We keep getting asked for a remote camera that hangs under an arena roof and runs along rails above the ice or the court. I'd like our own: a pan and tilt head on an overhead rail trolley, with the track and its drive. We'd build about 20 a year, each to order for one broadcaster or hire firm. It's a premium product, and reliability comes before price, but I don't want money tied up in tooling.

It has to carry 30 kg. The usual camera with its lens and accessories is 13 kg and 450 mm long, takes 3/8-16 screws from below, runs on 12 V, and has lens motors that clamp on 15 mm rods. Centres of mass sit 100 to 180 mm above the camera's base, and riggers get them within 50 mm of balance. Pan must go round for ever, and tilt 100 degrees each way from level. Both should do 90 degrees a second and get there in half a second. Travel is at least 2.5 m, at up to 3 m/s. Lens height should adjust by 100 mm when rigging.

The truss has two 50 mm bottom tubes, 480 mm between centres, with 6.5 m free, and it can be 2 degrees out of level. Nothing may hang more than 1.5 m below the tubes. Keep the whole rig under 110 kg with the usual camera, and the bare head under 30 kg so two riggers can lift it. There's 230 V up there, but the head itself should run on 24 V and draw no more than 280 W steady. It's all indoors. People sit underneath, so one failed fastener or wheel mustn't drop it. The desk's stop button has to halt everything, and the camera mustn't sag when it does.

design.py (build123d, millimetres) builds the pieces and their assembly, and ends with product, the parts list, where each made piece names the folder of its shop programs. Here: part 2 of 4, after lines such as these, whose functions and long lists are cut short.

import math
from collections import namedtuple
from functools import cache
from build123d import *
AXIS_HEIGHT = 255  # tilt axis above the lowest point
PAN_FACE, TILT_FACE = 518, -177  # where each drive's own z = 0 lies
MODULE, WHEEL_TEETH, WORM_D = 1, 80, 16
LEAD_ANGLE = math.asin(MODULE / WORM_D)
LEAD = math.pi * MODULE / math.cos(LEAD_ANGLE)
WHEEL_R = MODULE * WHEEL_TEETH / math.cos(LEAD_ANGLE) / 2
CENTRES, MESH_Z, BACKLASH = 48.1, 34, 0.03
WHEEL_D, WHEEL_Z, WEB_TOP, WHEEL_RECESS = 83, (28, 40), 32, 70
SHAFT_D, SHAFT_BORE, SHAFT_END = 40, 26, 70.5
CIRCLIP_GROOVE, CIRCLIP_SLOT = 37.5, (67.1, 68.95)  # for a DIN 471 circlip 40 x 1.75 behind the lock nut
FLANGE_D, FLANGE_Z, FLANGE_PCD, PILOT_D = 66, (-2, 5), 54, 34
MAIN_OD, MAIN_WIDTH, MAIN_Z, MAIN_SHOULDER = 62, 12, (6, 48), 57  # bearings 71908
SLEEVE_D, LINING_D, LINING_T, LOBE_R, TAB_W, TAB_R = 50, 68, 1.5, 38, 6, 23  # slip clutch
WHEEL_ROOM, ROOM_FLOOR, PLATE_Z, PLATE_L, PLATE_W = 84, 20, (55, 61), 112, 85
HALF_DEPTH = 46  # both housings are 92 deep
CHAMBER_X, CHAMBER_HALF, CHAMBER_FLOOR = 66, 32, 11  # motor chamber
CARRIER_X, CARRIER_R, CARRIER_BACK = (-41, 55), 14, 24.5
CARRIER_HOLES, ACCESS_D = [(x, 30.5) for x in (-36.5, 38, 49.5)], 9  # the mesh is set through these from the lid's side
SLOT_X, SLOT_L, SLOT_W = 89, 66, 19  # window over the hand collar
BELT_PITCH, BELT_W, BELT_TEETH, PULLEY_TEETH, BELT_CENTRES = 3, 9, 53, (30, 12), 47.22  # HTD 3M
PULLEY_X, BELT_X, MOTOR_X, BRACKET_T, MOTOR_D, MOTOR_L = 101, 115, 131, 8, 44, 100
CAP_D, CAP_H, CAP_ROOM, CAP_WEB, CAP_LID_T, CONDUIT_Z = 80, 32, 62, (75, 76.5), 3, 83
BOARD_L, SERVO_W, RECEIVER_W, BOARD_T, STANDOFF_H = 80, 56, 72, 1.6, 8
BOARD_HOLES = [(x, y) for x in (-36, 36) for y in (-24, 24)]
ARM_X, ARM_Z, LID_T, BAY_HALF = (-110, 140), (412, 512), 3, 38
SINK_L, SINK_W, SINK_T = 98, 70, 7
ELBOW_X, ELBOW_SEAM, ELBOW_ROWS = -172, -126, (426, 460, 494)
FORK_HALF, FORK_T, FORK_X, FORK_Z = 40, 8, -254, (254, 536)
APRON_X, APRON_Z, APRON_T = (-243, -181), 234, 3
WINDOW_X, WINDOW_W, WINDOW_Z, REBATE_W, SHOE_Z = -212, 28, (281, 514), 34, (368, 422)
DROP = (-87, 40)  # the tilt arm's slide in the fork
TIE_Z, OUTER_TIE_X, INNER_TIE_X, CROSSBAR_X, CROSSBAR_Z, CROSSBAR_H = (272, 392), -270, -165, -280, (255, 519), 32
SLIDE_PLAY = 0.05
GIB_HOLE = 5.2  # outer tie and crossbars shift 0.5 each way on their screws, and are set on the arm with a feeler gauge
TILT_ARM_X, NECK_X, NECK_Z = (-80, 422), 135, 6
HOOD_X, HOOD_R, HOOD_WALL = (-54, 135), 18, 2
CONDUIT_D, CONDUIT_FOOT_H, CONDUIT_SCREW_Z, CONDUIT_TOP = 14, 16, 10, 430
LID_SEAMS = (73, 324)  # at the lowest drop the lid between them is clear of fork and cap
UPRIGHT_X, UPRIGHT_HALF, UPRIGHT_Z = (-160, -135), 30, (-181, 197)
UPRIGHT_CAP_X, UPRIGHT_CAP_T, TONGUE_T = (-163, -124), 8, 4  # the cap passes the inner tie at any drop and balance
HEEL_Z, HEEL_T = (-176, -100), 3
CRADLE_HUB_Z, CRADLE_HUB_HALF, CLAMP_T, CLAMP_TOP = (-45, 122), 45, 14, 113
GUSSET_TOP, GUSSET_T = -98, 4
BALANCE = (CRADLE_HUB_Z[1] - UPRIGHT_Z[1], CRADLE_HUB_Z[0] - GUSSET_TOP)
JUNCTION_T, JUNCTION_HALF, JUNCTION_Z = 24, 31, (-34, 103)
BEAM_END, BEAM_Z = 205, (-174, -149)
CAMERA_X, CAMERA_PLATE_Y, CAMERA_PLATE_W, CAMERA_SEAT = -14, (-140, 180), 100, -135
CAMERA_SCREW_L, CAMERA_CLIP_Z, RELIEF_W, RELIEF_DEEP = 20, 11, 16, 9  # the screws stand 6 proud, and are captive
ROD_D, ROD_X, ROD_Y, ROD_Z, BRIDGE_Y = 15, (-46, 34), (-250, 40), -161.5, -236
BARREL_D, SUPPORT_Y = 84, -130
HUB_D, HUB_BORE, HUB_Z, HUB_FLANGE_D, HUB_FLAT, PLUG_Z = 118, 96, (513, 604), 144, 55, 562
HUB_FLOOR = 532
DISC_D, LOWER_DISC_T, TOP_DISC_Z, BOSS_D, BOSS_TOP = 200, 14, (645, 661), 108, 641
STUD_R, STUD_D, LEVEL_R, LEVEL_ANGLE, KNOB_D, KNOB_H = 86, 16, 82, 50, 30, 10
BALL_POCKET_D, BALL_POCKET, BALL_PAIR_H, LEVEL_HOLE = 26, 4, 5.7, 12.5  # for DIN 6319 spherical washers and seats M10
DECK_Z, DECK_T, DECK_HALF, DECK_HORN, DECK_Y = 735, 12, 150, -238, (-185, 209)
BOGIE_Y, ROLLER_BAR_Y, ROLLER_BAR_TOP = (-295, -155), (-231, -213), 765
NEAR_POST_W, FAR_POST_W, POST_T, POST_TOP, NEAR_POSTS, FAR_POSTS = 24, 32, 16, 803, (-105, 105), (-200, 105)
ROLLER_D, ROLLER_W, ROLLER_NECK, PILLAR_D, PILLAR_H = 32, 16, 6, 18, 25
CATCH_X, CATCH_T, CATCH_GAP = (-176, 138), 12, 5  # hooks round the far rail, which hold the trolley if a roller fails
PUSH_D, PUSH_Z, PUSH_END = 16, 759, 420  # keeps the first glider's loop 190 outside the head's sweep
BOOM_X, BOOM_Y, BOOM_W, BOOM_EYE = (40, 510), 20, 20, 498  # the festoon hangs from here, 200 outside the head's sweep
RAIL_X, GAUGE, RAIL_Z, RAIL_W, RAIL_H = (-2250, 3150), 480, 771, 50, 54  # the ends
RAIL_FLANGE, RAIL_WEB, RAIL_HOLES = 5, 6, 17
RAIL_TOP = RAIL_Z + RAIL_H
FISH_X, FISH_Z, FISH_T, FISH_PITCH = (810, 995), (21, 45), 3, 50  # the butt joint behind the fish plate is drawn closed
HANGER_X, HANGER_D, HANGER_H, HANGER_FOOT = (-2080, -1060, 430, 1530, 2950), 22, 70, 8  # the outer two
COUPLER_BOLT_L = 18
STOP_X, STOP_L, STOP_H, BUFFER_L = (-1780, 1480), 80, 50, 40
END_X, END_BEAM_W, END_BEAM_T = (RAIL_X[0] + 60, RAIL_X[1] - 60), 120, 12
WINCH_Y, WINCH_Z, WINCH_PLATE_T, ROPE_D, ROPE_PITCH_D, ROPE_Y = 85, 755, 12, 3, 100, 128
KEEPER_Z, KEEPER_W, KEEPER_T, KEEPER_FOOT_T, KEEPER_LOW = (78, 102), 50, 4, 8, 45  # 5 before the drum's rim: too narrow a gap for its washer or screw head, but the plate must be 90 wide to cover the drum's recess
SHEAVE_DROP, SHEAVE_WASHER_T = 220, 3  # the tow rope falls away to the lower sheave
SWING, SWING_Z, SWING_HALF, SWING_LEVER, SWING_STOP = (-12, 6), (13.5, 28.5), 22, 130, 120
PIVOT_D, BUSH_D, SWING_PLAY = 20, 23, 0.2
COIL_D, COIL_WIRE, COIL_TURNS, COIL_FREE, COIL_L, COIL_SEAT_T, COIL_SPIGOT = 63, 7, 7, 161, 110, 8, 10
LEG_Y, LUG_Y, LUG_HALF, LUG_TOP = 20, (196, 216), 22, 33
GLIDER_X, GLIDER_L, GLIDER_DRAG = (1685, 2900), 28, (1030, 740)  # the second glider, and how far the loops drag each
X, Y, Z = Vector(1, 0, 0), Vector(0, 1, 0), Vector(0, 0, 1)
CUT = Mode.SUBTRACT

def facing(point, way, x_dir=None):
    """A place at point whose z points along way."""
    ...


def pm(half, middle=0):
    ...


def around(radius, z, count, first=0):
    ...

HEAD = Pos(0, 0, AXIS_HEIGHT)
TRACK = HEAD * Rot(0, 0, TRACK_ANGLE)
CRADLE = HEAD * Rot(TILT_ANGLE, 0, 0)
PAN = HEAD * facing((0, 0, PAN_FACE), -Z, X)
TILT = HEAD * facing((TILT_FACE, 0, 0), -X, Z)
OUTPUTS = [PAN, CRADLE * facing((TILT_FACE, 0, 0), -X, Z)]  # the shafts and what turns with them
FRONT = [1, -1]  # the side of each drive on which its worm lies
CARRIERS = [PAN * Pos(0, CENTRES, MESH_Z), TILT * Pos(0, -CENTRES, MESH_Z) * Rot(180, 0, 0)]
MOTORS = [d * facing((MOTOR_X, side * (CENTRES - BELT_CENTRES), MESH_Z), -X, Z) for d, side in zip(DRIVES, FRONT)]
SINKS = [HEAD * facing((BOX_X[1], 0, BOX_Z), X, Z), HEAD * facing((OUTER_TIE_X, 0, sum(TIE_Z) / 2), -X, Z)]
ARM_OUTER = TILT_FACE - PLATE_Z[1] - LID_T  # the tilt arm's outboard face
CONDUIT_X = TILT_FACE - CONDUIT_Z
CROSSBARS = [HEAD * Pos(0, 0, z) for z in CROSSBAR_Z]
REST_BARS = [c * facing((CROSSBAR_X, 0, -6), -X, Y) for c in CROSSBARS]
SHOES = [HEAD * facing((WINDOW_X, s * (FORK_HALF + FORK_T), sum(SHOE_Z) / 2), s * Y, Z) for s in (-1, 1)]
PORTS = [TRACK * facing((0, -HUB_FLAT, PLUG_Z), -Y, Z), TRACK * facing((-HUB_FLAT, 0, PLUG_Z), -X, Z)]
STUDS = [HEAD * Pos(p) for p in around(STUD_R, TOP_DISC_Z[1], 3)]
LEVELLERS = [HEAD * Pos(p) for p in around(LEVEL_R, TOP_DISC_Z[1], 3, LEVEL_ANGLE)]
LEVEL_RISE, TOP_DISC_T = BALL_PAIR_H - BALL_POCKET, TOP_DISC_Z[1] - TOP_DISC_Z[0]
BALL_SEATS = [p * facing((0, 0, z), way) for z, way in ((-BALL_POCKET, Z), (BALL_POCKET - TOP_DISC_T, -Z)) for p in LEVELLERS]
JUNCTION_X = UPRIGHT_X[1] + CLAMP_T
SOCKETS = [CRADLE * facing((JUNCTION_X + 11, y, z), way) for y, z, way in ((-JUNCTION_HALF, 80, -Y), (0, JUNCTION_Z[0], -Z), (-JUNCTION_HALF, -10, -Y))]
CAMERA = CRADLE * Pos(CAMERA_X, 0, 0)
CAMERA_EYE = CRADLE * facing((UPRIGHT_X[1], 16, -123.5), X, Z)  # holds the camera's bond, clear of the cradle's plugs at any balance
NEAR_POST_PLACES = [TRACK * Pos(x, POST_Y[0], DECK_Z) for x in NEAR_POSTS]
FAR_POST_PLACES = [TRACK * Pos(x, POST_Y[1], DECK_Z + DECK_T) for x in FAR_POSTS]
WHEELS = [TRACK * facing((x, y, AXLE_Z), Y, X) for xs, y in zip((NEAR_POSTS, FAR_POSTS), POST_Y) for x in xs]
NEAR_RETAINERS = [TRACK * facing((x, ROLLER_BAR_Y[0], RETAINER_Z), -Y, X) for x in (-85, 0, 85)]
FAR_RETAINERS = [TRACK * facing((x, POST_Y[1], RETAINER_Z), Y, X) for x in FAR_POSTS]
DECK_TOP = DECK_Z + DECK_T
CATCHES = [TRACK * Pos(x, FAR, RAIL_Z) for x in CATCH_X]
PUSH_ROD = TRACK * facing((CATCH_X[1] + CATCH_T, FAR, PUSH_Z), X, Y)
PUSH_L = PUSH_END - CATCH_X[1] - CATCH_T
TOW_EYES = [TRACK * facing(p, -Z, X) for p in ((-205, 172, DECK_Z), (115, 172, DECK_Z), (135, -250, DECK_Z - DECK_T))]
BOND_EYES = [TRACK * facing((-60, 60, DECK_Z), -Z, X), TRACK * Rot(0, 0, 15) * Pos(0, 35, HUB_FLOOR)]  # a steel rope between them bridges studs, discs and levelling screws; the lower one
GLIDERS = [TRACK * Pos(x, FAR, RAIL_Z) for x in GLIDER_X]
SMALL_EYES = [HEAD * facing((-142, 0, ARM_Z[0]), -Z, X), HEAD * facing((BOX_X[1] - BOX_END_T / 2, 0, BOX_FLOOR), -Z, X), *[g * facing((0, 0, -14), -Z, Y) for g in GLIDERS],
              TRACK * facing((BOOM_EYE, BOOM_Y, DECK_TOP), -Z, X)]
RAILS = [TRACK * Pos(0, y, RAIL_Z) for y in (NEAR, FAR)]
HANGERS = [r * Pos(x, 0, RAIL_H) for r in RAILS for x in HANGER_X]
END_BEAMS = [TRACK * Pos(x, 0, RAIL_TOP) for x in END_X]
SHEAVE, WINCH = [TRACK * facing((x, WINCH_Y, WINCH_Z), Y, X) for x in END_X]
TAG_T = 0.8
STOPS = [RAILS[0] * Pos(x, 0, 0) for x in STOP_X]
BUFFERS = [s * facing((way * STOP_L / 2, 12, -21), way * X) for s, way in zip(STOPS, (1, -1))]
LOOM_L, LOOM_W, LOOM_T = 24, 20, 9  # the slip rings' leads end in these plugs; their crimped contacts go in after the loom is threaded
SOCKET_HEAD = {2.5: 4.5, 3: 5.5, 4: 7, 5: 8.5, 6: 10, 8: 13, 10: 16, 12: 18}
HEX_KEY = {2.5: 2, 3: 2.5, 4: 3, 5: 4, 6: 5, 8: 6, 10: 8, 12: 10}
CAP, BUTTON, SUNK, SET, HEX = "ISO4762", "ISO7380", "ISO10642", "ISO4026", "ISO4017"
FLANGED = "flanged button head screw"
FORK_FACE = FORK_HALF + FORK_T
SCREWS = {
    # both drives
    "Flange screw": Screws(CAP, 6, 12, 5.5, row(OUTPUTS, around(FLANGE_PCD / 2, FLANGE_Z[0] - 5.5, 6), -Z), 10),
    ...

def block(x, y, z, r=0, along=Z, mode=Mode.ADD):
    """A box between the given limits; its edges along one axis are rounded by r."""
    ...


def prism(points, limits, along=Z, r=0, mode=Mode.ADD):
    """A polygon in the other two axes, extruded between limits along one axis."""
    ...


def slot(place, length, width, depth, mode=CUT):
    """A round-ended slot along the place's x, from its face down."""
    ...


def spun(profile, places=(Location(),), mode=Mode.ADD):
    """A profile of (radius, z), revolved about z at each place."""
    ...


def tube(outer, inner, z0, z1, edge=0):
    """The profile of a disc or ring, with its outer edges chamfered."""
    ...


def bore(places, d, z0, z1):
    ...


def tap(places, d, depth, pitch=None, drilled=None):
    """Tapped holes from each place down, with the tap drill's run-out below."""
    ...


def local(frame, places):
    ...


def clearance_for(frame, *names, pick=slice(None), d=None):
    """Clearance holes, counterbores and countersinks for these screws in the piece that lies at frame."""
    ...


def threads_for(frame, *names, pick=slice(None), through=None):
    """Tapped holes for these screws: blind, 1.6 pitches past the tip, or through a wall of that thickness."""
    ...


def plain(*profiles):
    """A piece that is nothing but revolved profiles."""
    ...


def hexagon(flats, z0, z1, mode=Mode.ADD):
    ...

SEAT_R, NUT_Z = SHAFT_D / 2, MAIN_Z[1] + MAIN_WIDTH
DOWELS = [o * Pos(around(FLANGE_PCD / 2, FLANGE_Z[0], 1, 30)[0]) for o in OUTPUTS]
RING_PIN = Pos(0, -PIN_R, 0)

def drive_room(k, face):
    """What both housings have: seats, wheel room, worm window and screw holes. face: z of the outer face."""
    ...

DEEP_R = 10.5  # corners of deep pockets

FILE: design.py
def make_heat_sink():
    with BuildPart() as sink:
        block(pm(SINK_L / 2), pm(SINK_W / 2), (0, SINK_T), 3)
        for k in range(-2, 3):
            block(pm(SINK_L), pm(2.75, 9 * k), (2.5, SINK_T), mode=CUT)
        clearance_for(SINKS[0], "Sink screw", pick=slice(8))
    return sink.part


# ---------------------------------------------------------------- elbow and fork
def make_elbow():
    with BuildPart() as elbow:
        block((ELBOW_X, ARM_X[0]), pm(FORK_HALF), ARM_Z)
        block((ARM_X[0], ARM_X[0] + 13), pm(BAY_HALF - 0.02), (ARM_Z[0] + LID_T + 1, PAN_FACE - CHAMBER_FLOOR - 0.02), 1, X)
        block((ELBOW_X, 0), pm(24), (ARM_Z[0] + 12, ARM_Z[1] - 12), DEEP_R, X, CUT)
        threads_for(HEAD, "Spigot screw", "Gusset screw", "Seam screw")
        bore(local(HEAD, SMALL_EYES[:1]), 5, -12, 0)
    return elbow.part


def fork_plate(s):
    """s = -1: the front plate, 1: the back one."""
    inner, outer, (low, top) = s * FORK_HALF, s * FORK_FACE, FORK_Z
    shoe_room = (SHOE_Z[0] + DROP[0], SHOE_Z[1] + DROP[1])
    with BuildPart() as plate:
        prism([(FORK_X, top), (FORK_X, low - 15), (-240, low - 15), (-228, low), (ELBOW_X, low), (ELBOW_X, 390), (ELBOW_SEAM, 408), (ARM_X[0], ARM_Z[0]), (ARM_X[0], ARM_Z[1]), (ELBOW_SEAM, 520), (ELBOW_X, top)], (inner, outer), Y)
        fillet([e for e in plate.edges().filter_by(Axis.Y) if (e.center().X, round(e.center().Z)) in ((-228, low), (ELBOW_X, 390))], 4.5)
        prism([(FORK_X, low), (FORK_X, low - 15), (APRON_X[0], APRON_Z), (APRON_X[1], APRON_Z), (ELBOW_X, low)], (inner, inner + s * APRON_T), Y)
        block((ELBOW_X, 0), (outer, outer - s), (low, top), mode=CUT)
        block((ELBOW_SEAM, 0), (outer, outer - 2 * s), (low, top), mode=CUT)
        block(pm(WINDOW_W / 2, WINDOW_X), (inner, outer), WINDOW_Z, 4.5, Y, CUT)
        block(pm(REBATE_W / 2, WINDOW_X), (outer, outer - 4 * s), shoe_room, 4.5, Y, CUT)
        bore([facing((WINDOW_X, outer, 525), s * Y)], 11.5, -FORK_T, 0)  # for a shackle, to hoist the head
        for name, d in (("Gusset screw", None), ("Seam screw", None), ("Tie screw", None), ("Outer tie screw", GIB_HOLE), ("Crossbar screw", GIB_HOLE)):
            count = len(SCREWS[name].places) // 2
            clearance_for(HEAD, name, pick=slice(count) if s < 0 else slice(count, None), d=d)
        threads_for(HEAD, "Clamp bolt", pick=slice(s > 0, 1 + (s > 0)), through=FORK_T)
    return plate.part


def make_front_fork_plate():
    return fork_plate(-1)


def make_back_fork_plate():
    return fork_plate(1)


def make_shoe():
    length = SHOE_Z[1] - SHOE_Z[0]
    with BuildPart() as shoe:
        block(pm(length / 2), pm(REBATE_W / 2 - 0.2), (-4, 0), 5)
        block(pm(length / 2 - 1), pm(WINDOW_W / 2 - SLIDE_PLAY), (0.4 - FORK_T, -4), 5)
        clearance_for(SHOES[0], "Shoe bolt", "Shoe screw", pick=slice(1))
    return shoe.part


def conduit_way(z):
    bore([Pos(CONDUIT_X, 0, 0)], CONDUIT_D + 0.5, *z)


def make_outer_tie():
    with BuildPart() as tie:
        block((OUTER_TIE_X, ARM_OUTER - SLIDE_PLAY), pm(FORK_HALF), TIE_Z)
        block((OUTER_TIE_X, ARM_OUTER - 4), pm(23), (TIE_Z[0] + 14, TIE_Z[1] - 14), 6.5, X, CUT)
        conduit_way(TIE_Z)
        threads_for(HEAD, "Sink screw", pick=slice(8, 16))
        threads_for(HEAD, "Outer tie screw")
    return tie.part


def make_inner_tie():
    face = TILT_FACE - NECK_Z + SLIDE_PLAY
    with BuildPart() as tie:
        block((face, INNER_TIE_X), pm(FORK_HALF), TIE_Z)
        block((face, INNER_TIE_X - 3), pm(34), (TIE_Z[0] + 14, TIE_Z[1] - 14), 6.5, X, CUT)
        threads_for(HEAD, "Tie screw")
    return tie.part


def make_crossbar():
    with BuildPart() as bar:
        block((CROSSBAR_X, ARM_OUTER - SLIDE_PLAY), pm(FORK_HALF), pm(CROSSBAR_H / 2), 2, Y)
        conduit_way(pm(CROSSBAR_H))
        threads_for(CROSSBARS[0], "Crossbar screw", pick=slice(0, 2))
        threads_for(CROSSBARS[0], "Crossbar screw", pick=slice(4, 6))
        threads_for(CROSSBARS[0], "Foot screw", pick=slice(2))
    return bar.part


def make_rest_bar():
    """It has two screws, so that one may fail."""
    with BuildPart() as bar:
        block(pm(FORK_HALF - 1), pm(8), (0, 14), 3)
        clearance_for(REST_BARS[0], "Foot screw", pick=slice(2))
    return bar.part


# ---------------------------------------------------------------- tilt arm
NECK_HALF = FORK_HALF - SLIDE_PLAY


def make_tilt_arm():
    low, top = TILT_ARM_X
    with BuildPart() as arm:
        block((low, NECK_X), pm(HALF_DEPTH), (0, PLATE_Z[1]))
        block((NECK_X, top), pm(NECK_HALF), (NECK_Z, PLATE_Z[1]))
        bore([Location()], FLANGE_D + 1, 0, MAIN_Z[0])
        block(pm(PLATE_L / 2 + 1), pm(PLATE_W / 2 + 0.2), PLATE_Z, DEEP_R, mode=CUT)
        block((CHAMBER_X, 350), pm(CHAMBER_HALF), (CHAMBER_FLOOR, PLATE_Z[1]), DEEP_R, mode=CUT)
        block((320, top - 6), pm(18), (CHAMBER_FLOOR, PLATE_Z[1]), DEEP_R, mode=CUT)
        block((top - 20, top), pm(11), (PLATE_Z[1] - 18, PLATE_Z[1]), mode=CUT)  # the loom enters here
        block((low - 20, -60), pm(BAY_HALF), (NECK_Z, PLATE_Z[1]), DEEP_R, mode=CUT)
        drive_room(1, 0)
        threads_for(TILT, "Tilt lid screw", "Hood screw", "Shoe bolt", "Shoe screw")
        clearance_for(TILT, "Neck standoff screw", "End plug screw")
    return arm.part


def make_end_plug():
    with BuildPart() as plug:
        block((TILT_ARM_X[0], TILT_ARM_X[0] + 8), pm(BAY_HALF - 0.02), (NECK_Z, PLATE_Z[1]))
        threads_for(TILT, "End plug screw")
    return plug.part


LID_Z, LID_HALF, LID_GAP = (PLATE_Z[1], PLATE_Z[1] + LID_T), NECK_HALF - 0.2, 0.25


def make_tilt_lid():
    with BuildPart() as lid:
        block((TILT_ARM_X[0], LID_SEAMS[0] - LID_GAP), pm(HALF_DEPTH), LID_Z, 1.5)
        bore([Location()], CAP_D + 0.6, *LID_Z)
        bore([Pos(x, FRONT[1] * y, 0) for x, y in CARRIER_HOLES], 5.5, *LID_Z)  # a key reaches the carrier's screws here
        clearance_for(TILT, "Tilt lid screw", pick=slice(4))
    return lid.part


def make_motor_lid():
    """Uncovers the tilt motor, its belt and its board."""
    side = [(LID_SEAMS[0] + LID_GAP, HALF_DEPTH), (NECK_X, HALF_DEPTH), (NECK_X, LID_HALF), (LID_SEAMS[1] - LID_GAP, LID_HALF)]
    with BuildPart() as lid:
        prism([(x, -y) for x, y in side] + side[::-1], LID_Z, r=1.5)
        clearance_for(TILT, "Tilt lid screw", pick=slice(4, 10))
    return lid.part


def make_neck_lid():
    with BuildPart() as lid:
        block((LID_SEAMS[1] + LID_GAP, TILT_ARM_X[1]), pm(LID_HALF), LID_Z, 1.5)
        clearance_for(TILT, "Tilt lid screw", pick=slice(10, 14))
    return lid.part


HOOD_BASE = HALF_DEPTH - CENTRES
HOOD_ROOM_X = (CARRIER_X[0] - 5, MOTOR_X - 4)
HOOD_BALL = 6  # corner of the hollow


def make_worm_hood():
    """The half-round cover of the tilt worm, in the carrier's frame."""
    room_r, (a, b) = HOOD_R - HOOD_WALL, HOOD_ROOM_X
    with BuildPart(mode=Mode.PRIVATE) as room:
        spun(tube(2 * room_r, 0, a, b), [facing((0, 0, 0), X, -Y)])
        fillet(room.edges().filter_by(GeomType.CIRCLE), HOOD_BALL)
        block((a, b), (-2 * room_r, 0), pm(room_r), mode=CUT)
        add(extrude(room.faces().sort_by(Axis.Y)[0], amount=5, mode=Mode.PRIVATE))
    with BuildPart() as hood:
        spun(tube(2 * HOOD_R, 0, *HOOD_X), [facing((0, 0, 0), X, -Y)])
        block(HOOD_X, (-HOOD_R, 0), pm(HOOD_R), mode=CUT)
        block(HOOD_X, (HOOD_BASE, 0), pm(HOOD_R))
        add(room.part, mode=CUT)
        slot(facing((SLOT_X, HOOD_R, 0), Y, X), SLOT_L, SLOT_W, HOOD_R)
        for x, z in ((x, z) for x in HOOD_X for z in (-HOOD_R, HOOD_R)):  # notches for the screw heads
            block(pm(7.5, x), (HOOD_BASE + 6, HOOD_R), pm(7.5, z), 3.2, Y, CUT)
        clearance_for(CARRIERS[1], "Hood screw")
    return hood.part


CONDUIT_FOOT = [(4.5, -8.5), (5, -9), (5.47, -9), (5.97, -8.5), (5.97, 0), (10.5, 0), (10.5, CONDUIT_FOOT_H - 0.5), (10, CONDUIT_FOOT_H), (CONDUIT_D / 2 + 0.1, CONDUIT_FOOT_H), (CONDUIT_D / 2 + 0.1, 3), (5, 3), (4.5, 2.5)]
CABLE_BUSH = [(4.8, -10), (5.55, -10), (6.05, -9.5), (6.05, 0), (7.5, 0), (7.5, 1.5), (4.8, 1.5)]
CONDUIT_L, CONDUIT_WALL = CONDUIT_TOP - CAP_D / 2 - 3, 1.5
CONDUIT_BUSH = [(4.5, -10), (5.05, -10), (5.55, -9.5), (5.55, 0), (7, 0), (7, 1.5), (4.5, 1.5)]


def make_conduit_foot():
    with BuildPart() as foot:
        spun(CONDUIT_FOOT)
        bore([facing((0, 0, CONDUIT_SCREW_Z), -X)], 3, 0, 11)
    return foot.part


def make_conduit():
    return plain(tube(CONDUIT_D, CONDUIT_D - 2 * CONDUIT_WALL, 0, CONDUIT_L))


# ---------------------------------------------------------------- cradle
def flange_seat(frame, k):
    """Pilot, cable bore, screw holes and dowel hole for axis shaft k."""
    face = local(frame, [OUTPUTS[k] * Pos(0, 0, FLANGE_Z[0])])
    spun([(0, 0), (0, -20), (SHAFT_BORE / 2, -20), (SHAFT_BORE / 2, -3.5), (PILOT_D / 2, -3.5), (PILOT_D / 2, -0.5), (PILOT_D / 2 + 0.5, 0)], face, CUT)
    clearance_for(frame, "Flange screw", pick=slice(6 * k, 6 * k + 6))
    bore(local(frame, DOWELS[k:k + 1]), 4.05, -6, 0)


def make_cradle_hub():
    with BuildPart() as hub:
        block((TILT_FACE - FLANGE_Z[0], UPRIGHT_X[0] + 4), pm(CRADLE_HUB_HALF), CRADLE_HUB_Z, 6, X)
        block((UPRIGHT_X[0], 0), pm(UPRIGHT_HALF + SLIDE_PLAY), CRADLE_HUB_Z, mode=CUT)  # the upright slides here
        flange_seat(CRADLE, 1)
        threads_for(CRADLE, "Balance screw", through=19)
    return hub.part


def make_clamp_plate():
    with BuildPart() as plate:
        block((UPRIGHT_X[1], JUNCTION_X), pm(CRADLE_HUB_HALF), (CRADLE_HUB_Z[0], CLAMP_TOP), 6, X)
        block((UPRIGHT_X[1], JUNCTION_X), pm(16), (-16, 84), 15, X, CUT)
        clearance_for(CRADLE, "Balance screw")
        threads_for(CRADLE, "Junction screw")
    return plate.part


def make_junction_box():
    with BuildPart() as box:
        block((JUNCTION_X, JUNCTION_X + JUNCTION_T), pm(JUNCTION_HALF), JUNCTION_Z, 4, X)
        block((JUNCTION_X, JUNCTION_X + JUNCTION_T - 3), pm(JUNCTION_HALF - 5), (JUNCTION_Z[0] + 5, JUNCTION_Z[1] - 5), 8.5, X, CUT)
        clearance_for(CRADLE, "Junction screw")
        bore(local(CRADLE, SOCKETS), 12, -5, 0)
    return box.part


def make_upright():
    with BuildPart() as upright:
        block(UPRIGHT_X, pm(UPRIGHT_HALF), UPRIGHT_Z)
        block(UPRIGHT_X, pm(14), (-BALANCE[1] - 14, -BALANCE[0] + 14), 13, X, CUT)  # the loom passes at any setting
        block(UPRIGHT_X, pm(14), (104, 176), 13, X, CUT)
        threads_for(CRADLE, "Upright cap screw", "Tongue screw", "Heel screw")
        tap(local(CRADLE, [CAMERA_EYE]), 8, 12)
        for first in (0, 5):
            threads_for(CRADLE, "Corner screw", pick=slice(first, first + 3))
    return upright.part


def make_upright_cap():
    top, half = UPRIGHT_Z[1], UPRIGHT_HALF + TONGUE_T
    with BuildPart() as cap:
        block(UPRIGHT_CAP_X, pm(half), pm(UPRIGHT_CAP_T, top), 4)
        block(UPRIGHT_CAP_X, pm(UPRIGHT_HALF + SLIDE_PLAY), (top - UPRIGHT_CAP_T, top), mode=CUT)
        block((UPRIGHT_CAP_X[0], UPRIGHT_X[0] + 5), pm(half), (top - UPRIGHT_CAP_T, top), mode=CUT)  # the tongues pass the hub's cheeks
        clearance_for(CRADLE, "Upright cap screw", "Tongue screw")
    return cap.part


def make_heel_plate():
    with BuildPart() as plate:
        block((UPRIGHT_X[0] - HEEL_T, UPRIGHT_X[0]), pm(UPRIGHT_HALF - 2), HEEL_Z, 6, X)
        clearance_for(CRADLE, "Heel screw")
    return plate.part


def make_corner_plate():
    with BuildPart() as plate:
        prism([(-158, GUSSET_TOP), (-158, UPRIGHT_Z[0]), (-80, UPRIGHT_Z[0]), (-80, BEAM_Z[1]), (-128, GUSSET_TOP)], (-UPRIGHT_HALF - GUSSET_T, -UPRIGHT_HALF), Y, 2)
        clearance_for(CRADLE, "Corner screw", pick=slice(5))
    return plate.part


def rod_holes(y):
    bore([facing((x, 0, ROD_Z), Y) for x in ROD_X], ROD_D + 0.1, *y)
    bore([Pos(x, sum(y) / 2, ROD_Z) for x in ROD_X], 5, -20, 0)


def make_platform_beam():
    with BuildPart() as beam:
        block((UPRIGHT_X[1], BEAM_END), pm(UPRIGHT_HALF), BEAM_Z)
        block((52, BEAM_END - 16), pm(19), (BEAM_Z[0], BEAM_Z[1] - 7), 6.5, mode=CUT)
        rod_holes(pm(UPRIGHT_HALF))
        for first in (3, 8):
            threads_for(CRADLE, "Corner screw", pick=slice(first, first + 2))
        threads_for(CRADLE, "Platform screw", "Beam end screw", "Lead bracket screw")
        clearance_for(CRADLE, "Accessory screw")
    return beam.part


def make_beam_end():
    with BuildPart() as end:
        block((BEAM_END, BEAM_END + 19), pm(UPRIGHT_HALF), (BEAM_Z[0] + 2, CAMERA_SEAT), 5, X)
        clearance_for(CRADLE, "Beam end screw")
    return end.part


def make_camera_plate():
    with BuildPart() as plate:
        block(pm(CAMERA_PLATE_W / 2), CAMERA_PLATE_Y, (BEAM_Z[1], CAMERA_SEAT), 8)
        for y, length in ((105, 126), (-78, 72)):  # slots for 3/8-16 camera screws
            slot(facing((0, y, CAMERA_SEAT), Z, Y), length, 10, CAMERA_SEAT - BEAM_Z[1])
            slot(facing((0, y, CAMERA_SEAT), Z, Y), length + RELIEF_W - 10, RELIEF_W, RELIEF_DEEP)  # room for their clips
        for x, y in ((x, y) for x in (-31, 31) for y in ((40, 165), (-115, -40))):
            block(pm(13, x), y, (BEAM_Z[1], CAMERA_SEAT - 4), 6.5, mode=CUT)
        clearance_for(CAMERA, "Platform screw", "Support screw")
    return plate.part


def make_lens_support():
    with BuildPart() as support:
        block(pm(32), pm(6, SUPPORT_Y), (CAMERA_SEAT, -34), 2, Y)
        bore([facing((0, SUPPORT_Y, 0), Y)], BARREL_D, -6, 6)
        block(pm(22), pm(6, SUPPORT_Y), (-112, -58), 6.5, Y, CUT)
        threads_for(CAMERA, "Support screw")
    return support.part


def make_lens_rod():
    return plain(tube(ROD_D, 0, 0, ROD_Y[1] - ROD_Y[0]))


def make_rod_bridge():
    middle = sum(ROD_X) / 2
    with BuildPart() as bridge:
        block(pm(53, middle), pm(5, BRIDGE_Y), (BEAM_Z[0], BEAM_Z[1] + 4), 4, Y)
        for x in pm(15, middle):
            slot(facing((x, BRIDGE_Y - 5, ROD_Z), -Y, X), 22, 10, 10)
        rod_holes(pm(5, BRIDGE_Y))
    return bridge.part


def make_lead_bracket():
    with BuildPart() as bracket:
        prism([(98, -150), (98, -200), (113, -200), (113, -163), (166, -163), (166, -150)], (-UPRIGHT_HALF - 4, -UPRIGHT_HALF), Y, 2)
        bore([facing((105.5, -UPRIGHT_HALF, -191), Y)], 7, -4, 0)  # a lead is tied here
        clearance_for(CRADLE, "Lead bracket screw")
    return bracket.part


# ---------------------------------------------------------------- hub and levelling mount
HUB_SEAT = PAN_FACE - FLANGE_Z[0]
HUB_R, HUB_GROOVE = HUB_D / 2, (532, 535)
PAN_HUB = [(HUB_R - 6, HUB_Z[0]), (HUB_R - 0.5, HUB_Z[0]), (HUB_R, HUB_Z[0] + 0.5), *tube(HUB_D - 2, HUB_D, *HUB_GROOVE), (HUB_R, HUB_Z[1] - 10),
           *tube(HUB_FLANGE_D, 0, HUB_Z[1] - 10, HUB_Z[1], 0.5)[1:-1], (HUB_BORE / 2 + 0.5, HUB_Z[1]), (HUB_BORE / 2, HUB_Z[1] - 0.5), (HUB_BORE / 2, HUB_FLOOR), (SHAFT_BORE / 2, HUB_FLOOR),
           (SHAFT_BORE / 2, HUB_SEAT + 3.5), (PILOT_D / 2, HUB_SEAT + 3.5), (PILOT_D / 2, HUB_SEAT + 0.5), (PILOT_D / 2 + 0.5, HUB_SEAT), (HUB_R - 6, HUB_SEAT)]


def make_pan_hub():
    with BuildPart() as hub:
        spun(PAN_HUB)
        flange_seat(TRACK, 0)
        block(pm(30), (-HUB_R, -HUB_FLAT), pm(23, PLUG_Z), mode=CUT)
        block((-HUB_R, -HUB_FLAT), pm(30), pm(23, PLUG_Z), mode=CUT)
        bore(local(TRACK, PORTS), 24.5, -12, 0)
        threads_for(TRACK, "Port screw", through=11)
        clearance_for(TRACK, "Hub screw")
        threads_for(TRACK, "Hub rim screw")
        bore(local(TRACK, BOND_EYES[1:]), 8, HUB_SEAT - HUB_FLOOR, 0)
    return hub.part


def make_port_blank():
    with BuildPart() as blank:
        block(pm(22), pm(20), (0, 3), 3)
        clearance_for(PORTS[1], "Port screw", pick=slice(4, None))
    return blank.part


LOWER_DISC_Z = (HUB_Z[1], HUB_Z[1] + LOWER_DISC_T)
LOWER_DISC = [(38, HUB_Z[1] - 3), (HUB_BORE / 2 - 0.55, HUB_Z[1] - 3), (HUB_BORE / 2 - 0.05, HUB_Z[1] - 2.5), (HUB_BORE / 2 - 0.05, HUB_Z[1]), *tube(DISC_D, 0, *LOWER_DISC_Z, 1)[1:-1],
              (BOSS_D / 2, LOWER_DISC_Z[1]), (BOSS_D / 2, BOSS_TOP - 1), (BOSS_D / 2 - 1, BOSS_TOP), (BOSS_D / 2 - 5, BOSS_TOP), (BOSS_D / 2 - 5, LOWER_DISC_Z[0] + 6), (38, LOWER_DISC_Z[0] + 6)]
TOP_DISC = tube(DISC_D, 76, *TOP_DISC_Z, 1)


def make_lower_disc():
    with BuildPart() as disc:
        spun(LOWER_DISC)
        threads_for(HEAD, "Hub screw", through=LOWER_DISC_T)
        bore(local(HEAD, LEVELLERS), 10, *(z - TOP_DISC_Z[1] for z in LOWER_DISC_Z))
    return disc.part


def make_top_disc():
    with BuildPart() as disc:
        spun(TOP_DISC)
        bore(local(HEAD, STUDS), 10.5, -TOP_DISC_T, 0)
        bore(local(HEAD, LEVELLERS), LEVEL_HOLE, -TOP_DISC_T, 0)
        bore(local(HEAD, BALL_SEATS), BALL_POCKET_D, 0, BALL_POCKET)
    return disc.part


# Knob and lock wheel clamp the top disc through spherical washers, so the screws stay straight up to 3 degrees out of level.
# A thin nut jams each in the lower disc, and a clip on its tip stops it with 12 mm of thread still in.
LEVEL_L, LEVEL_TIP, LEVEL_GROOVE = 61, 65, (-63.45, -62.5)
LEVELLING_SCREW = [(0, -LEVEL_TIP), (3.7, -LEVEL_TIP), (4, 0.3 - LEVEL_TIP), *tube(7, 8, *LEVEL_GROOVE), (4, -LEVEL_L), (5, 1 - LEVEL_L), (5, 0),
                   (KNOB_D / 2, 0), (KNOB_D / 2, KNOB_H - 4), (KNOB_D / 2 - 6, KNOB_H), (0, KNOB_H)]
LOCK_WHEEL = tube(KNOB_D, 10, -KNOB_H, 0, 1)
STUD_L, STUD_ENDS = DECK_Z - TOP_DISC_Z[1], (38, 25)
MOUNT_STUD = [(0, -STUD_ENDS[0]), (4, -STUD_ENDS[0]), (5, 1 - STUD_ENDS[0]), (5, 0), (STUD_D / 2, 0), (STUD_D / 2, STUD_L), (5, STUD_L), (5, STUD_L + STUD_ENDS[1] - 1), (4, STUD_L + STUD_ENDS[1]), (0, STUD_L + STUD_ENDS[1])]


def make_levelling_screw():
    return plain(LEVELLING_SCREW)


def make_lock_wheel():
    with BuildPart() as wheel:
        spun(LOCK_WHEEL)
        bore([Pos(p) for p in around(10.5, -KNOB_H, 4)], 4, 0, KNOB_H)  # for a pin spanner
    return wheel.part


def make_mount_stud():
    return plain(MOUNT_STUD)


# ---------------------------------------------------------------- trolley
def make_trolley_plate():
    z = (DECK_Z, DECK_Z + DECK_T)
    with BuildPart() as plate:
        prism([(-DECK_HALF, DECK_Y[0]), (DECK_HALF, DECK_Y[0]), (DECK_HALF, DECK_Y[1]), (DECK_HORN, DECK_Y[1])], z, r=6)
        bore(local(TRACK, STUDS), 10.5, STUD_L, STUD_L + DECK_T)
        bore(local(TRACK, TOW_EYES[:2] + BOND_EYES[:1]), 8, -DECK_T, 0)
        threads_for(TRACK, "Bogie screw", through=DECK_T)
        clearance_for(TRACK, "Post screw", pick=slice(4, 8))
        clearance_for(TRACK, "Supply screw", "Catch screw", "Boom screw")
        threads_for(TRACK, "Bonding screw", pick=slice(1), through=DECK_T)
    return plate.part


def make_bogie_bar():
    with BuildPart() as bar:
        block(pm(DECK_HALF), BOGIE_Y, (DECK_Z - DECK_T, DECK_Z), 6)
        clearance_for(TRACK, "Bogie screw", "Roller bar screw", "Pillar screw")
        clearance_for(TRACK, "Post screw", pick=slice(4))
        bore(local(TRACK, TOW_EYES[2:]), 8, -DECK_T, 0)
    return bar.part


def make_roller_bar():
    with BuildPart() as bar:
        block(pm(DECK_HALF), ROLLER_BAR_Y, (DECK_Z, ROLLER_BAR_TOP))
        bore(local(TRACK, NEAR_RETAINERS), 8, ROLLER_BAR_Y[0] - ROLLER_BAR_Y[1], 0)
        threads_for(TRACK, "Roller bar screw")
    return bar.part


def wheel_post(place, width, studs, screws):
    with BuildPart() as post:
        block(pm(width / 2), (-POST_T, 0), (0, POST_TOP + AXIS_HEIGHT - place.position.Z))
        fillet(post.edges().filter_by(Axis.Y).group_by(Axis.Z)[-1], 6)
        bore(local(place, studs), 8, -POST_T, 0)
        threads_for(place, "Post screw", pick=screws)
    return post.part


def make_near_post():
    return wheel_post(NEAR_POST_PLACES[0], NEAR_POST_W, WHEELS[:1], slice(2))


def make_far_post():
    return wheel_post(FAR_POST_PLACES[0], FAR_POST_W, [WHEELS[2], FAR_RETAINERS[0]], slice(4, 6))


def make_rail_catch():
    """In the far rail's frame; it closes round the lower flange without touching it."""
    foot, lip, room = DECK_TOP - RAIL_Z, RAIL_FLANGE + CATCH_GAP, RAIL_W / 2 + CATCH_GAP
    hook = [(room + 14, lip + 12), (9, lip + 12), (9, lip), (room, lip), (room, 1 - CATCH_GAP)]
    with BuildPart() as catch:
        prism([(-80, foot), (room + 14, foot), *hook, *[(-y, z) for y, z in hook[::-1]], (-80, 1 - CATCH_GAP)], (0, CATCH_T), X, 2)
        threads_for(CATCHES[0], "Catch screw", pick=slice(2))
        clearance_for(CATCHES[1], "Push rod screw")
    return catch.part


def make_push_rod():
    with BuildPart() as rod:
        spun(tube(PUSH_D, 0, 0, PUSH_L))
        threads_for(PUSH_ROD, "Push rod screw")
    return rod.part


def make_cable_boom():
    with BuildPart() as boom:
        block(BOOM_X, pm(BOOM_W / 2, BOOM_Y), (DECK_TOP, DECK_TOP + BOOM_W))
        threads_for(TRACK, "Boom screw")
        tap(local(TRACK, SMALL_EYES[4:]), 5, 11.5)
    return boom.part


def make_guide_pillar():
    return plain(tube(PILLAR_D, 8, 0, PILLAR_H, 0.5))

# ---------------------------------------------------------------- track
RAIL_SIDE = [(RAIL_W / 2, 0), (RAIL_W / 2, RAIL_FLANGE), (RAIL_WEB / 2 + 2, RAIL_FLANGE), (RAIL_WEB / 2, RAIL_FLANGE + 2), (RAIL_WEB / 2, RAIL_H - RAIL_FLANGE - 2), (RAIL_WEB / 2 + 2, RAIL_H - RAIL_FLANGE), (RAIL_W / 2, RAIL_H - RAIL_FLANGE), (RAIL_W / 2, RAIL_H)]
RAIL_SECTION = RAIL_SIDE + [(-y, z) for y, z in RAIL_SIDE[::-1]]


def make_rail():
    with BuildPart() as rail:
        prism(RAIL_SECTION, RAIL_X, X)
        clearance_for(RAILS[0], "Hanger bolt", pick=slice(2 * len(HANGER_X)))
        clearance_for(RAILS[0], "Beam bolt", pick=slice(0, 2))
        clearance_for(RAILS[0], "Beam bolt", pick=slice(4, 6))
        clearance_for(RAILS[0], "Stop bolt")
        threads_for(RAILS[1], "Fish plate screw", through=RAIL_WEB)
    return rail.part


def make_fish_plate():
    with BuildPart() as plate:
        block(FISH_X, (-RAIL_WEB / 2 - FISH_T, -RAIL_WEB / 2), FISH_Z, 2, Y)
        clearance_for(RAILS[1], "Fish plate screw")
    return plate.part


HANGER = [(0, 0), *tube(RAIL_W, 0, 0, HANGER_FOOT, 0.5)[1:-1], (HANGER_D / 2, HANGER_FOOT), (HANGER_D / 2, HANGER_H - 0.5), (HANGER_D / 2 - 0.5, HANGER_H), (0, HANGER_H)]


def make_hanger():
    with BuildPart() as hanger:
        spun(HANGER)
        tap([Pos(0, 0, HANGER_H)], 12, COUPLER_BOLT_L + 3)
        clearance_for(HANGERS[0], "Hanger bolt", pick=slice(2))
    return hanger.part


def make_end_beam():
    with BuildPart() as beam:
        block(pm(END_BEAM_W / 2), pm(GAUGE / 2 + RAIL_W / 2 + 5), (0, END_BEAM_T), 6)
        clearance_for(END_BEAMS[0], "Beam bolt", pick=slice(4))
        clearance_for(END_BEAMS[0], "Winch plate screw", pick=slice(3))
        threads_for(END_BEAMS[1], "Bonding screw", pick=slice(1, 2), through=END_BEAM_T)
        threads_for(END_BEAMS[1], "Keeper screw", through=END_BEAM_T)
    return beam.part


def rope_plate(*lower):
    """The plate under an end beam, in the winch's frame: y points down. lower: more corners, from right to left."""
    half, top = END_BEAM_W / 2, WINCH_Z - RAIL_TOP
    prism([(half, top), (half, 55), *lower, (-half, 55), (-half, top)], (0, WINCH_PLATE_T), r=3)
    threads_for(WINCH, "Winch plate screw", pick=slice(3, 6))


def make_winch_plate():
    with BuildPart() as plate:
        rope_plate()
        bore([Location()], 70, 0, WINCH_PLATE_T)
        clearance_for(WINCH, "Winch screw")
    return plate.part


def make_sheave_plate():
    heel, (top, sole) = -SWING_LEVER - LUG_HALF, (LUG_Y[0] - 4, LUG_Y[1] + 4)
    with BuildPart() as plate:
        rope_plate((68, 100), (68, 135), (-45, 172), (-60, sole), (heel, sole), (heel, top), (-92, top), (-92, 140))
        bore([Location()], 13, 0, WINCH_PLATE_T)
        threads_for(SHEAVE, "Swing stop screw", through=WINCH_PLATE_T)
        clearance_for(SHEAVE, "Lug screw")
    return plate.part


def make_swing_arm():
    """A bell crank: the lower sheave on its long leg, the spring under its short one."""
    half, tip = SWING_HALF, -SWING_LEVER - 20
    with BuildPart() as arm:
        prism([(half, -half), (half, SHEAVE_DROP + half), (-half, SHEAVE_DROP + half), (-half, 60), (-62, LEG_Y), (tip, LEG_Y), (tip, -10), (-half, -half)], SWING_Z, r=8)
        bore([Location()], BUSH_D, *SWING_Z)
        bore([Pos(0, SHEAVE_DROP, 0)], 12.5, *SWING_Z)
        threads_for(SHEAVE, "Spring seat screw")
    return arm.part


PIVOT_SLEEVE = tube(PIVOT_D - 0.04, 12.2, WINCH_PLATE_T, SWING_Z[1] + SWING_PLAY, 0.5)
SPIGOT_R = COIL_D / 2 - COIL_WIRE - 0.5
SPRING_SEAT = [*tube(COIL_D + 1, 9, -COIL_SEAT_T, 0, 0.5)[:-1], (SPIGOT_R, 0), (SPIGOT_R, COIL_SPIGOT - 2), (SPIGOT_R - 2, COIL_SPIGOT), (4.5, COIL_SPIGOT)]


def make_pivot_sleeve():
    return plain(PIVOT_SLEEVE)


def make_spring_seat():
    return plain(SPRING_SEAT)


def make_rope_spring():
    return plain(tube(COIL_D, COIL_D - 2 * COIL_WIRE, 0, COIL_L))


def make_spring_lug():
    with BuildPart() as lug:
        block(pm(LUG_HALF, -SWING_LEVER), LUG_Y, (WINCH_PLATE_T, LUG_TOP))
        threads_for(SHEAVE, "Lug screw")
        threads_for(SHEAVE, "Tension screw", through=LUG_Y[1] - LUG_Y[0])
    return lug.part


# The bed takes 16 turns: 9 for the travel, and 3 dead ones for each rope.
DRUM_R, DRUM_Z, DRUM_HUB_Z, DRUM_BORE, DRUM_KEY, DRUM_KEY_L = (ROPE_PITCH_D - ROPE_D) / 2, (15, 73), (27, 61), 22, 6, 28
DRUM = [(DRUM_BORE / 2 + 0.01, DRUM_HUB_Z[0]), (40, DRUM_HUB_Z[0]), (40, DRUM_Z[0]), (59, DRUM_Z[0]), (59, DRUM_Z[0] + 5), (DRUM_R, DRUM_Z[0] + 5), (DRUM_R, DRUM_Z[1] - 5), (59, DRUM_Z[1] - 5), (59, DRUM_Z[1]), (40, DRUM_Z[1]), (40, DRUM_HUB_Z[1]), (DRUM_BORE / 2 + 0.01, DRUM_HUB_Z[1])]
DRUM_KEYWAY = DRUM_BORE / 2 + 2.8
DRUM_WASHER = tube(36, 9, DRUM_HUB_Z[1], 68, 0.5)


def make_drum():
    with BuildPart() as drum:
        spun(DRUM)
        block((0, DRUM_KEYWAY), pm(DRUM_KEY / 2), DRUM_Z, mode=CUT)
        for z in (DRUM_Z[0] + 7.5, DRUM_Z[1] - 7.5):  # each rope ends in a swaged stop inside the rim
            bore([facing((0, 0, z), Y)], ROPE_D + 0.5, 39, DRUM_R)
    return drum.part


def make_drum_washer():
    return plain(DRUM_WASHER)


def make_drum_keeper():
    """Keeps the drum in place if its screw fails, and once 90 wide the washer and the screw's head too; a key reaches the screw through the hole."""
    top, back = WINCH_Z - RAIL_TOP, KEEPER_Z[0]
    with BuildPart() as keeper:
        block(pm(KEEPER_W / 2), (top, KEEPER_LOW), (back, back + KEEPER_T))
        block(pm(KEEPER_W / 2), (top, top + KEEPER_FOOT_T), KEEPER_Z)
        bore([Location()], 10, back, back + KEEPER_T)
        clearance_for(WINCH, "Keeper screw")
    return keeper.part


def make_end_stop():
    with BuildPart() as stop:
        block(pm(STOP_L / 2), pm(RAIL_W / 2), (-STOP_H, 0))
        clearance_for(STOPS[0], "Stop bolt", pick=slice(2))
        threads_for(STOPS[0], "End switch screw", pick=slice(2))
        tap(local(STOPS[0], BUFFERS[:1]) + local(STOPS[1], BUFFERS[1:]), 8, 22)
    return stop.part


def make_festoon_glider():
    with BuildPart() as glider:
        block(pm(GLIDER_L / 2), pm(33), (-14, RAIL_FLANGE + 6), 3, X)
        block(pm(GLIDER_L / 2), pm(RAIL_W / 2 + 2.4), (-1, RAIL_FLANGE), 2.6, X, CUT)
        block(pm(GLIDER_L / 2), pm(10), (0, RAIL_FLANGE + 6), mode=CUT)
        bore(local(GLIDERS[0], SMALL_EYES[2:3]), 5, -13, 0)
    return glider.part


# ---------------------------------------------------------------- boards
def board(width):
    with BuildPart() as pcb:
        block(pm(BOARD_L / 2), pm(width / 2), (0, BOARD_T))
        bore([Pos(x, y, 0) for x, y in BOARD_HOLES], 3.2, 0, BOARD_T)
    return pcb.part


def make_servo_board():
    return board(SERVO_W)


def make_receiver_board():
    return board(RECEIVER_W)


# ---------------------------------------------------------------- bought: fasteners
@cache
def make_screw(kind, d, length):
    r, tip = d / 2, min(0.12 * d, 0.6)
    shank = [(0, -length), (r - tip, -length), (r, tip - length)]
    if kind == CAP:
        head, top, key = [(r, 0), (SOCKET_HEAD[d] / 2, 0), (SOCKET_HEAD[d] / 2, 0.9 * d), (SOCKET_HEAD[d] / 2 - 0.1 * d, d)], d, HEX_KEY[d]
    elif kind == BUTTON:
        rim, top, key = (0.95 if d < 6 else 0.875) * d, 0.55 * d, 0.62 * d
        head = [(r, 0), (rim, 0), (rim, 0.15 * top), (0.9 * rim, 0.4 * top), (0.68 * rim, 0.76 * top), (0.42 * rim, top)]
    elif kind == FLANGED:
        top, key = 0.55 * d, 0.62 * d
        head = [(r, 0), (1.11 * d, 0), (1.11 * d, 0.3 * top), (0.82 * d, 0.3 * top), (0.62 * d, 0.76 * top), (0.4 * d, top)]
    elif kind == SUNK:
        head, top, key = [(r, -0.62 * d), (1.12 * d, 0)], 0, 0.62 * d
    else:
        head, top, key = [(r, 0)], 0, d / 2
    with BuildPart() as screw:
        spun([*shank, *head, (0, top)])
        if kind == HEX:
            hexagon(SOCKET_HEAD[d], 0, 0.66 * d)
        else:
            hexagon(key, top - 0.4 * d, top, CUT)
    return screw.part


@cache
def make_nut(d):
    """With a nylon insert."""
    flats, high, top = {6: (10, 5.2, 7), 8: (13, 6.8, 9.2), 10: (16, 8.4, 11.4), 12: (18, 10.8, 14.4)}[d]
    with BuildPart() as nut:
        hexagon(flats, 0, high)
        spun(tube(1.16 * flats, d, 0, high, 0.08 * flats), mode=Mode.INTERSECT)
        spun([(d / 2, high), (0.47 * flats, high), (0.4 * flats, top), (d / 2, top)])
    return nut.part


def make_thin_nut():
    with BuildPart() as nut:
        hexagon(16, 0, 5)
        spun(tube(18.5, 10, 0, 5, 1.2), mode=Mode.INTERSECT)
    return nut.part


CLIP_T = 0.9


def make_e_clip():
    """DIN 6799, for a groove of 7; it opens toward x."""
    with BuildPart() as clip:
        spun(tube(14, 7, 0, CLIP_T))
        block((0, 7), pm(3.05), (0, CLIP_T), mode=CUT)
    return clip.part


RING_T, RING_LUG, RING_B, RING_HOLE, RING_WIDE, RING_GAP = 1.75, 6, 4.4, 2.5, 5, 5.6  # DIN 471, 40 x 1.75


def make_circlip():
    inner = CIRCLIP_GROOVE / 2  # it sits on the groove's floor
    across = RING_GAP / 2 + RING_WIDE / 2  # from the middle to a plier hole
    with BuildPart() as ring:
        with BuildSketch() as flat:
            with Locations((0, 0.2 * RING_B)):
                Circle(inner + 0.8 * RING_B)  # off centre: the ring thins towards its lugs
            with Locations((-across, -0.6 * inner), (across, -0.6 * inner)):
                Rectangle(RING_WIDE, inner + RING_LUG, align=(Align.CENTER, Align.MAX))
            Circle(inner + RING_LUG, mode=Mode.INTERSECT)
            Circle(inner, mode=CUT)
            Rectangle(RING_GAP, inner + 2 * RING_LUG, align=(Align.CENTER, Align.MAX), mode=CUT)
            fillet(flat.vertices(), 0.15 * RING_B)
            down = math.sqrt((inner + RING_LUG - RING_HOLE) ** 2 - across ** 2)
            with Locations((-across, -down), (across, -down)):
                Circle(RING_HOLE / 2, mode=CUT)  # for the pliers
        extrude(amount=RING_T)
    return ring.part


BUSH_L, BUSH_FLANGE, BUSH_T, BUSH_LEAD = 16.5, 30, 1.5, 1.2


def make_swing_bush():
    """Its flange lies on z = 0, and its body goes down."""
    with BuildPart() as bush:
        with Locations((0, 0, BUSH_T - BUSH_L)):
            Cylinder(BUSH_D / 2, BUSH_L, align=(Align.CENTER, Align.CENTER, Align.MIN))
        chamfer(bush.edges().filter_by(GeomType.CIRCLE).sort_by(Axis.Z)[0], BUSH_LEAD, BUSH_LEAD * math.tan(math.radians(30)), reference=bush.faces().filter_by(GeomType.CYLINDER)[0])
        Cylinder(BUSH_FLANGE / 2, BUSH_T, align=(Align.CENTER, Align.CENTER, Align.MIN))
        Cylinder(PIVOT_D / 2, 3 * BUSH_L, mode=CUT)
        rims = bush.edges().filter_by(GeomType.CIRCLE)
        chamfer(rims.group_by(Axis.Z)[-1].sort_by(SortBy.RADIUS)[0], 0.3 * BUSH_T)
        fillet(rims.group_by(Axis.Z)[-1].sort_by(SortBy.RADIUS)[-1], 0.2 * BUSH_T)
    return bush.part


BALL_R = 15
CONE_SEAT = [(6, 0), (10.5, 0), (10.5, 4.2), (10, 4.2), (6, 4.2 - 4 * math.tan(math.radians(30)))]


def make_spherical_washer():
    """It lies in its seat, which stands on z = 0."""
    low = BALL_PAIR_H - 4
    with BuildPart() as washer:
        spun(tube(21, 10.5, low, BALL_PAIR_H))
        with Locations((0, 0, low + math.sqrt(BALL_R ** 2 - 5.25 ** 2))):
            Sphere(BALL_R, mode=Mode.INTERSECT)
    return washer.part


def make_large_washer(outer, hole, thickness):
    with BuildPart() as washer:
        spun(tube(outer, 0, 0, thickness))
        fillet(washer.edges().filter_by(GeomType.CIRCLE).sort_by(Axis.Z)[-1], 0.2 * thickness)
        bore([Location()], hole, 0, thickness)
    return washer.part


def make_bonding_tag():
    with BuildPart() as tag:
        block((0, 7), pm(1.7), (0, TAG_T))
        spun(tube(9.5, 0, 0, TAG_T))
        bore([Location()], 5.3, 0, TAG_T)
        spun(tube(4, 2.4, 6.5, 11.3), [facing((0, 0, 1.98), X)])
    return tag.part


def make_standoff():
    with BuildPart() as standoff:
        hexagon(5.5, 0, STANDOFF_H)
        bore([Location()], 3, 0, STANDOFF_H)
    return standoff.part


def make_eye_bolt(d, length, collar, outer, inner):
    wire = (outer - inner) / 2
    with BuildPart() as bolt:
        spun([(0, -length), (d / 2 - 0.6, -length), (d / 2, 0.6 - length), (d / 2, 0), (collar / 2, 0), (collar / 2, 0.34 * wire), (0.28 * wire, 0.75 * wire), (0, 0.75 * wire)])
        with Locations(Location((0, 0, outer / 2 + 0.2), (90, 0, 0))):
            Torus(outer / 2 - wire / 2, wire / 2)
    return bolt.part


def make_swivel_eye():
    """The ring turns into the pull on its captive screw; both are drawn as one."""
    with BuildPart() as eye:
        add(make_eye_bolt(8, 11, 25, 43, 25))
        spun(tube(13, 0, 0, 11, 0.8))
        hexagon(6, 6, 11, CUT)
    return eye.part


def make_key(length, width):
    with BuildPart() as key:
        slot(Pos(0, 0, width), length, width, width, Mode.ADD)
    return key.part


def make_lock_nut():
    with BuildPart() as nut:
        spun([(SEAT_R, 0), (24, 0), (27, 1.5), (27, 7), (SEAT_R, 7)])
        with PolarLocations(27, 4):
            Box(5, 6, 20, mode=CUT)
    return nut.part


def make_camera_screw():
    with BuildPart() as screw:
        spun([(0, -CAMERA_SCREW_L), (4.2, -CAMERA_SCREW_L), (4.76, 0.6 - CAMERA_SCREW_L), *tube(7, 9.52, -CAMERA_CLIP_Z - CLIP_T - 0.05, -CAMERA_CLIP_Z), (4.76, 0), (14, 0), (14, 9), (13, 10), (0, 10)])
        with PolarLocations(15, 10):
            Cylinder(2.5, 20, mode=CUT)
    return screw.part


# ---------------------------------------------------------------- bought: drives
def raceway(d, width):
    """The groove in which a bearing's balls run"""
    return [(d / 2, 0.3 * width), (d / 2 - 0.1 * width, 0.5 * width), (d / 2, 0.7 * width)]


def outer_ring(inner, outer, width, shoulder):
    """A bearing's outer ring with its balls and seals, which lie back from the faces."""
    return plain([(inner / 2, 0.3), (shoulder / 2, 0.3), *tube(outer, shoulder, 0, width, 0.3), (shoulder / 2, width - 0.3), (inner / 2, width - 0.3), *raceway(inner, width)[::-1]])


def inner_ring(d, outer, width):
    return plain([(d / 2 + 0.3, 0), (outer / 2, 0), *raceway(outer, width), (outer / 2, width), (d / 2 + 0.3, width), (d / 2, width - 0.3), (d / 2, 0.3)])


# 22 N m press the throated flanks with 220 MPa, and 40 N m with 300 (DIN 3996); the bronze bears 425.
HOB_R = 11


def make_worm_wheel():
    pressure = math.atan(math.tan(math.radians(20)) / math.cos(LEAD_ANGLE))
    involute = lambda a: math.tan(a) - a
    half = lambda r: (LEAD / 2 + BACKLASH) / (2 * WHEEL_R) - involute(pressure) + involute(math.acos(WHEEL_R * math.cos(pressure) / r))
    flank = lambda s, r: (r * math.cos(half(r)), s * r * math.sin(half(r)))
    radii = (WHEEL_R - 1.25 * MODULE, WHEEL_R, WHEEL_R + 2 * MODULE)
    with BuildPart(mode=Mode.PRIVATE) as gap:
        with BuildSketch():
            with BuildLine():
                for s in (-1, 1):
                    ThreePointArc(*[flank(s, r) for r in radii])
                for r in radii[::2]:
                    Line(flank(-1, r), flank(1, r))
            make_face()
        revolve(axis=Axis((WHEEL_R + HOB_R, 0, 0), Y))
    with BuildPart() as wheel:
        spun(tube(WHEEL_D, SLEEVE_D + 0.04, *WHEEL_Z))
        bore([Location()], WHEEL_RECESS, WEB_TOP, WHEEL_Z[1])
        with Locations((0, 0, MESH_Z)):
            Torus(CENTRES, WORM_D / 2 - MODULE, mode=CUT)  # the throat
            with Locations(*[Rot(0, 0, 360 * (k + 0.5) / WHEEL_TEETH) * Rot(-math.degrees(LEAD_ANGLE), 0, 0) for k in range(WHEEL_TEETH)]):
                add(gap.part, mode=CUT)
    return wheel.part


PITCH_R = [n * BELT_PITCH / math.tau for n in PULLEY_TEETH]
BELT_LAND, BELT_BACK, TOOTH_R = 0.38, 0.8, 0.85
BELT_SLOPE = math.asin((PITCH_R[0] - PITCH_R[1]) / BELT_CENTRES)
BELT_RUN = BELT_CENTRES * math.cos(BELT_SLOPE)


def on_belt(s, h):
    """The point s along the belt from the far side of the large pulley, h outside the pitch line; the small pulley lies at -x."""
    (big, small), wrap = PITCH_R, math.pi / 2 + BELT_SLOPE
    side, s = math.copysign(1, s), abs(s)
    if s < big * wrap:
        x, y = (big + h) * math.cos(s / big), (big + h) * math.sin(s / big)
    elif (run := s - big * wrap) < BELT_RUN:
        x, y = (big + h) * math.cos(wrap) - run * math.sin(wrap), (big + h) * math.sin(wrap) + run * math.cos(wrap)
    else:
        a = wrap + (run - BELT_RUN) / small
        x, y = (small + h) * math.cos(a) - BELT_CENTRES, (small + h) * math.sin(a)
    return x, side * y


def make_belt():
    with BuildPart() as belt:
        with BuildSketch(Plane.XY.offset(-BELT_W / 2)):
            for h, mode in ((BELT_BACK, Mode.ADD), (-BELT_LAND, CUT)):
                leave, meet = PITCH_R[0] * (math.pi / 2 + BELT_SLOPE), PITCH_R[0] * (math.pi / 2 + BELT_SLOPE) + BELT_RUN
                with BuildLine():
                    ThreePointArc(on_belt(-leave, h), on_belt(0, h), on_belt(leave, h))
                    Line(on_belt(leave, h), on_belt(meet, h))
                    ThreePointArc(on_belt(meet, h), (-BELT_CENTRES - PITCH_R[1] - h, 0), on_belt(-meet, h))
                    Line(on_belt(-meet, h), on_belt(-leave, h))
                make_face(mode=mode)
            with Locations(*[on_belt(k * BELT_PITCH, -BELT_LAND - 0.3) for k in range(-(BELT_TEETH // 2), BELT_TEETH // 2 + 1)]):
                Circle(TOOTH_R)
        extrude(amount=BELT_W)
    return belt.part


def make_pulley(k, d, hub, first):
    """Pulley k on a shaft of d; z runs from the hub's end, the set screw lies along x."""
    r, teeth = PITCH_R[k] - BELT_LAND, pm(5.5, BELT_X - PULLEY_X)
    with BuildPart() as pulley:
        with BuildSketch(Plane.XY.offset(teeth[0])):
            Circle(r)
            with PolarLocations(r - 0.3, PULLEY_TEETH[k], first):
                Circle(TOOTH_R + 0.1, mode=CUT)
        extrude(amount=teeth[1] - teeth[0])
        spun(tube(hub, 0, 0, teeth[0]))
        if k:
            spun(tube(hub, 0, teeth[1], teeth[1] + 1))
        bore([Location()], d, 0, 30)
        bore([facing((0, 0, 4), X)], 4, 0, hub)
    return pulley.part


def make_motor():
    with BuildPart() as motor:
        spun([(3.05, 2), (9.99, 2), (9.99, 0), (MOTOR_D / 2, 0), (MOTOR_D / 2, -76), (20, -76), (20, 1 - MOTOR_L), (19, -MOTOR_L), (0, -MOTOR_L), (0, -70.1), (3.05, -70.1)])
        threads_for(MOTORS[0], "Motor screw", pick=slice(4))
    return motor.part


def make_motor_shaft():
    with BuildPart() as shaft:
        spun(tube(6, 0, -70, MOTOR_X - PULLEY_X))
        block((2.5, 3), pm(3), (MOTOR_X - PULLEY_X - 9, MOTOR_X - PULLEY_X), mode=CUT)
    return shaft.part


def make_slip_ring():
    with BuildPart() as ring:
        spun([(0, 14), (12.5, 14), (12.5, SHAFT_END), (20.5, SHAFT_END), (20.5, SHAFT_END + 2), (5.05, SHAFT_END + 2), (5.05, 20), (0, 20)])
        clearance_for(PAN, "Ring screw", pick=slice(3))
    return ring.part


def make_slip_ring_rotor():
    disc, top = (SHAFT_END + 2.2, CAP_WEB[0] - 0.8), CAP_WEB[1] + 1
    with BuildPart() as rotor:
        spun([(0, 20.1), (5, 20.1), *tube(24, 10, *disc), (5, top), (0, top)])
        spun(tube(3, 0, disc[1], top), [RING_PIN])
    return rotor.part


def make_loom_connector():
    """Plug and socket, mated; the leads run along x."""
    with BuildPart() as pair:
        block((-LOOM_L / 2, 2), pm(LOOM_W / 2), (0, LOOM_T), 1, X)
        block((2, LOOM_L / 2), pm(LOOM_W / 2 - 1), (1, LOOM_T - 1), 1, X)
        block((2, 9), pm(3), (LOOM_T - 1, LOOM_T))  # latch
    return pair.part
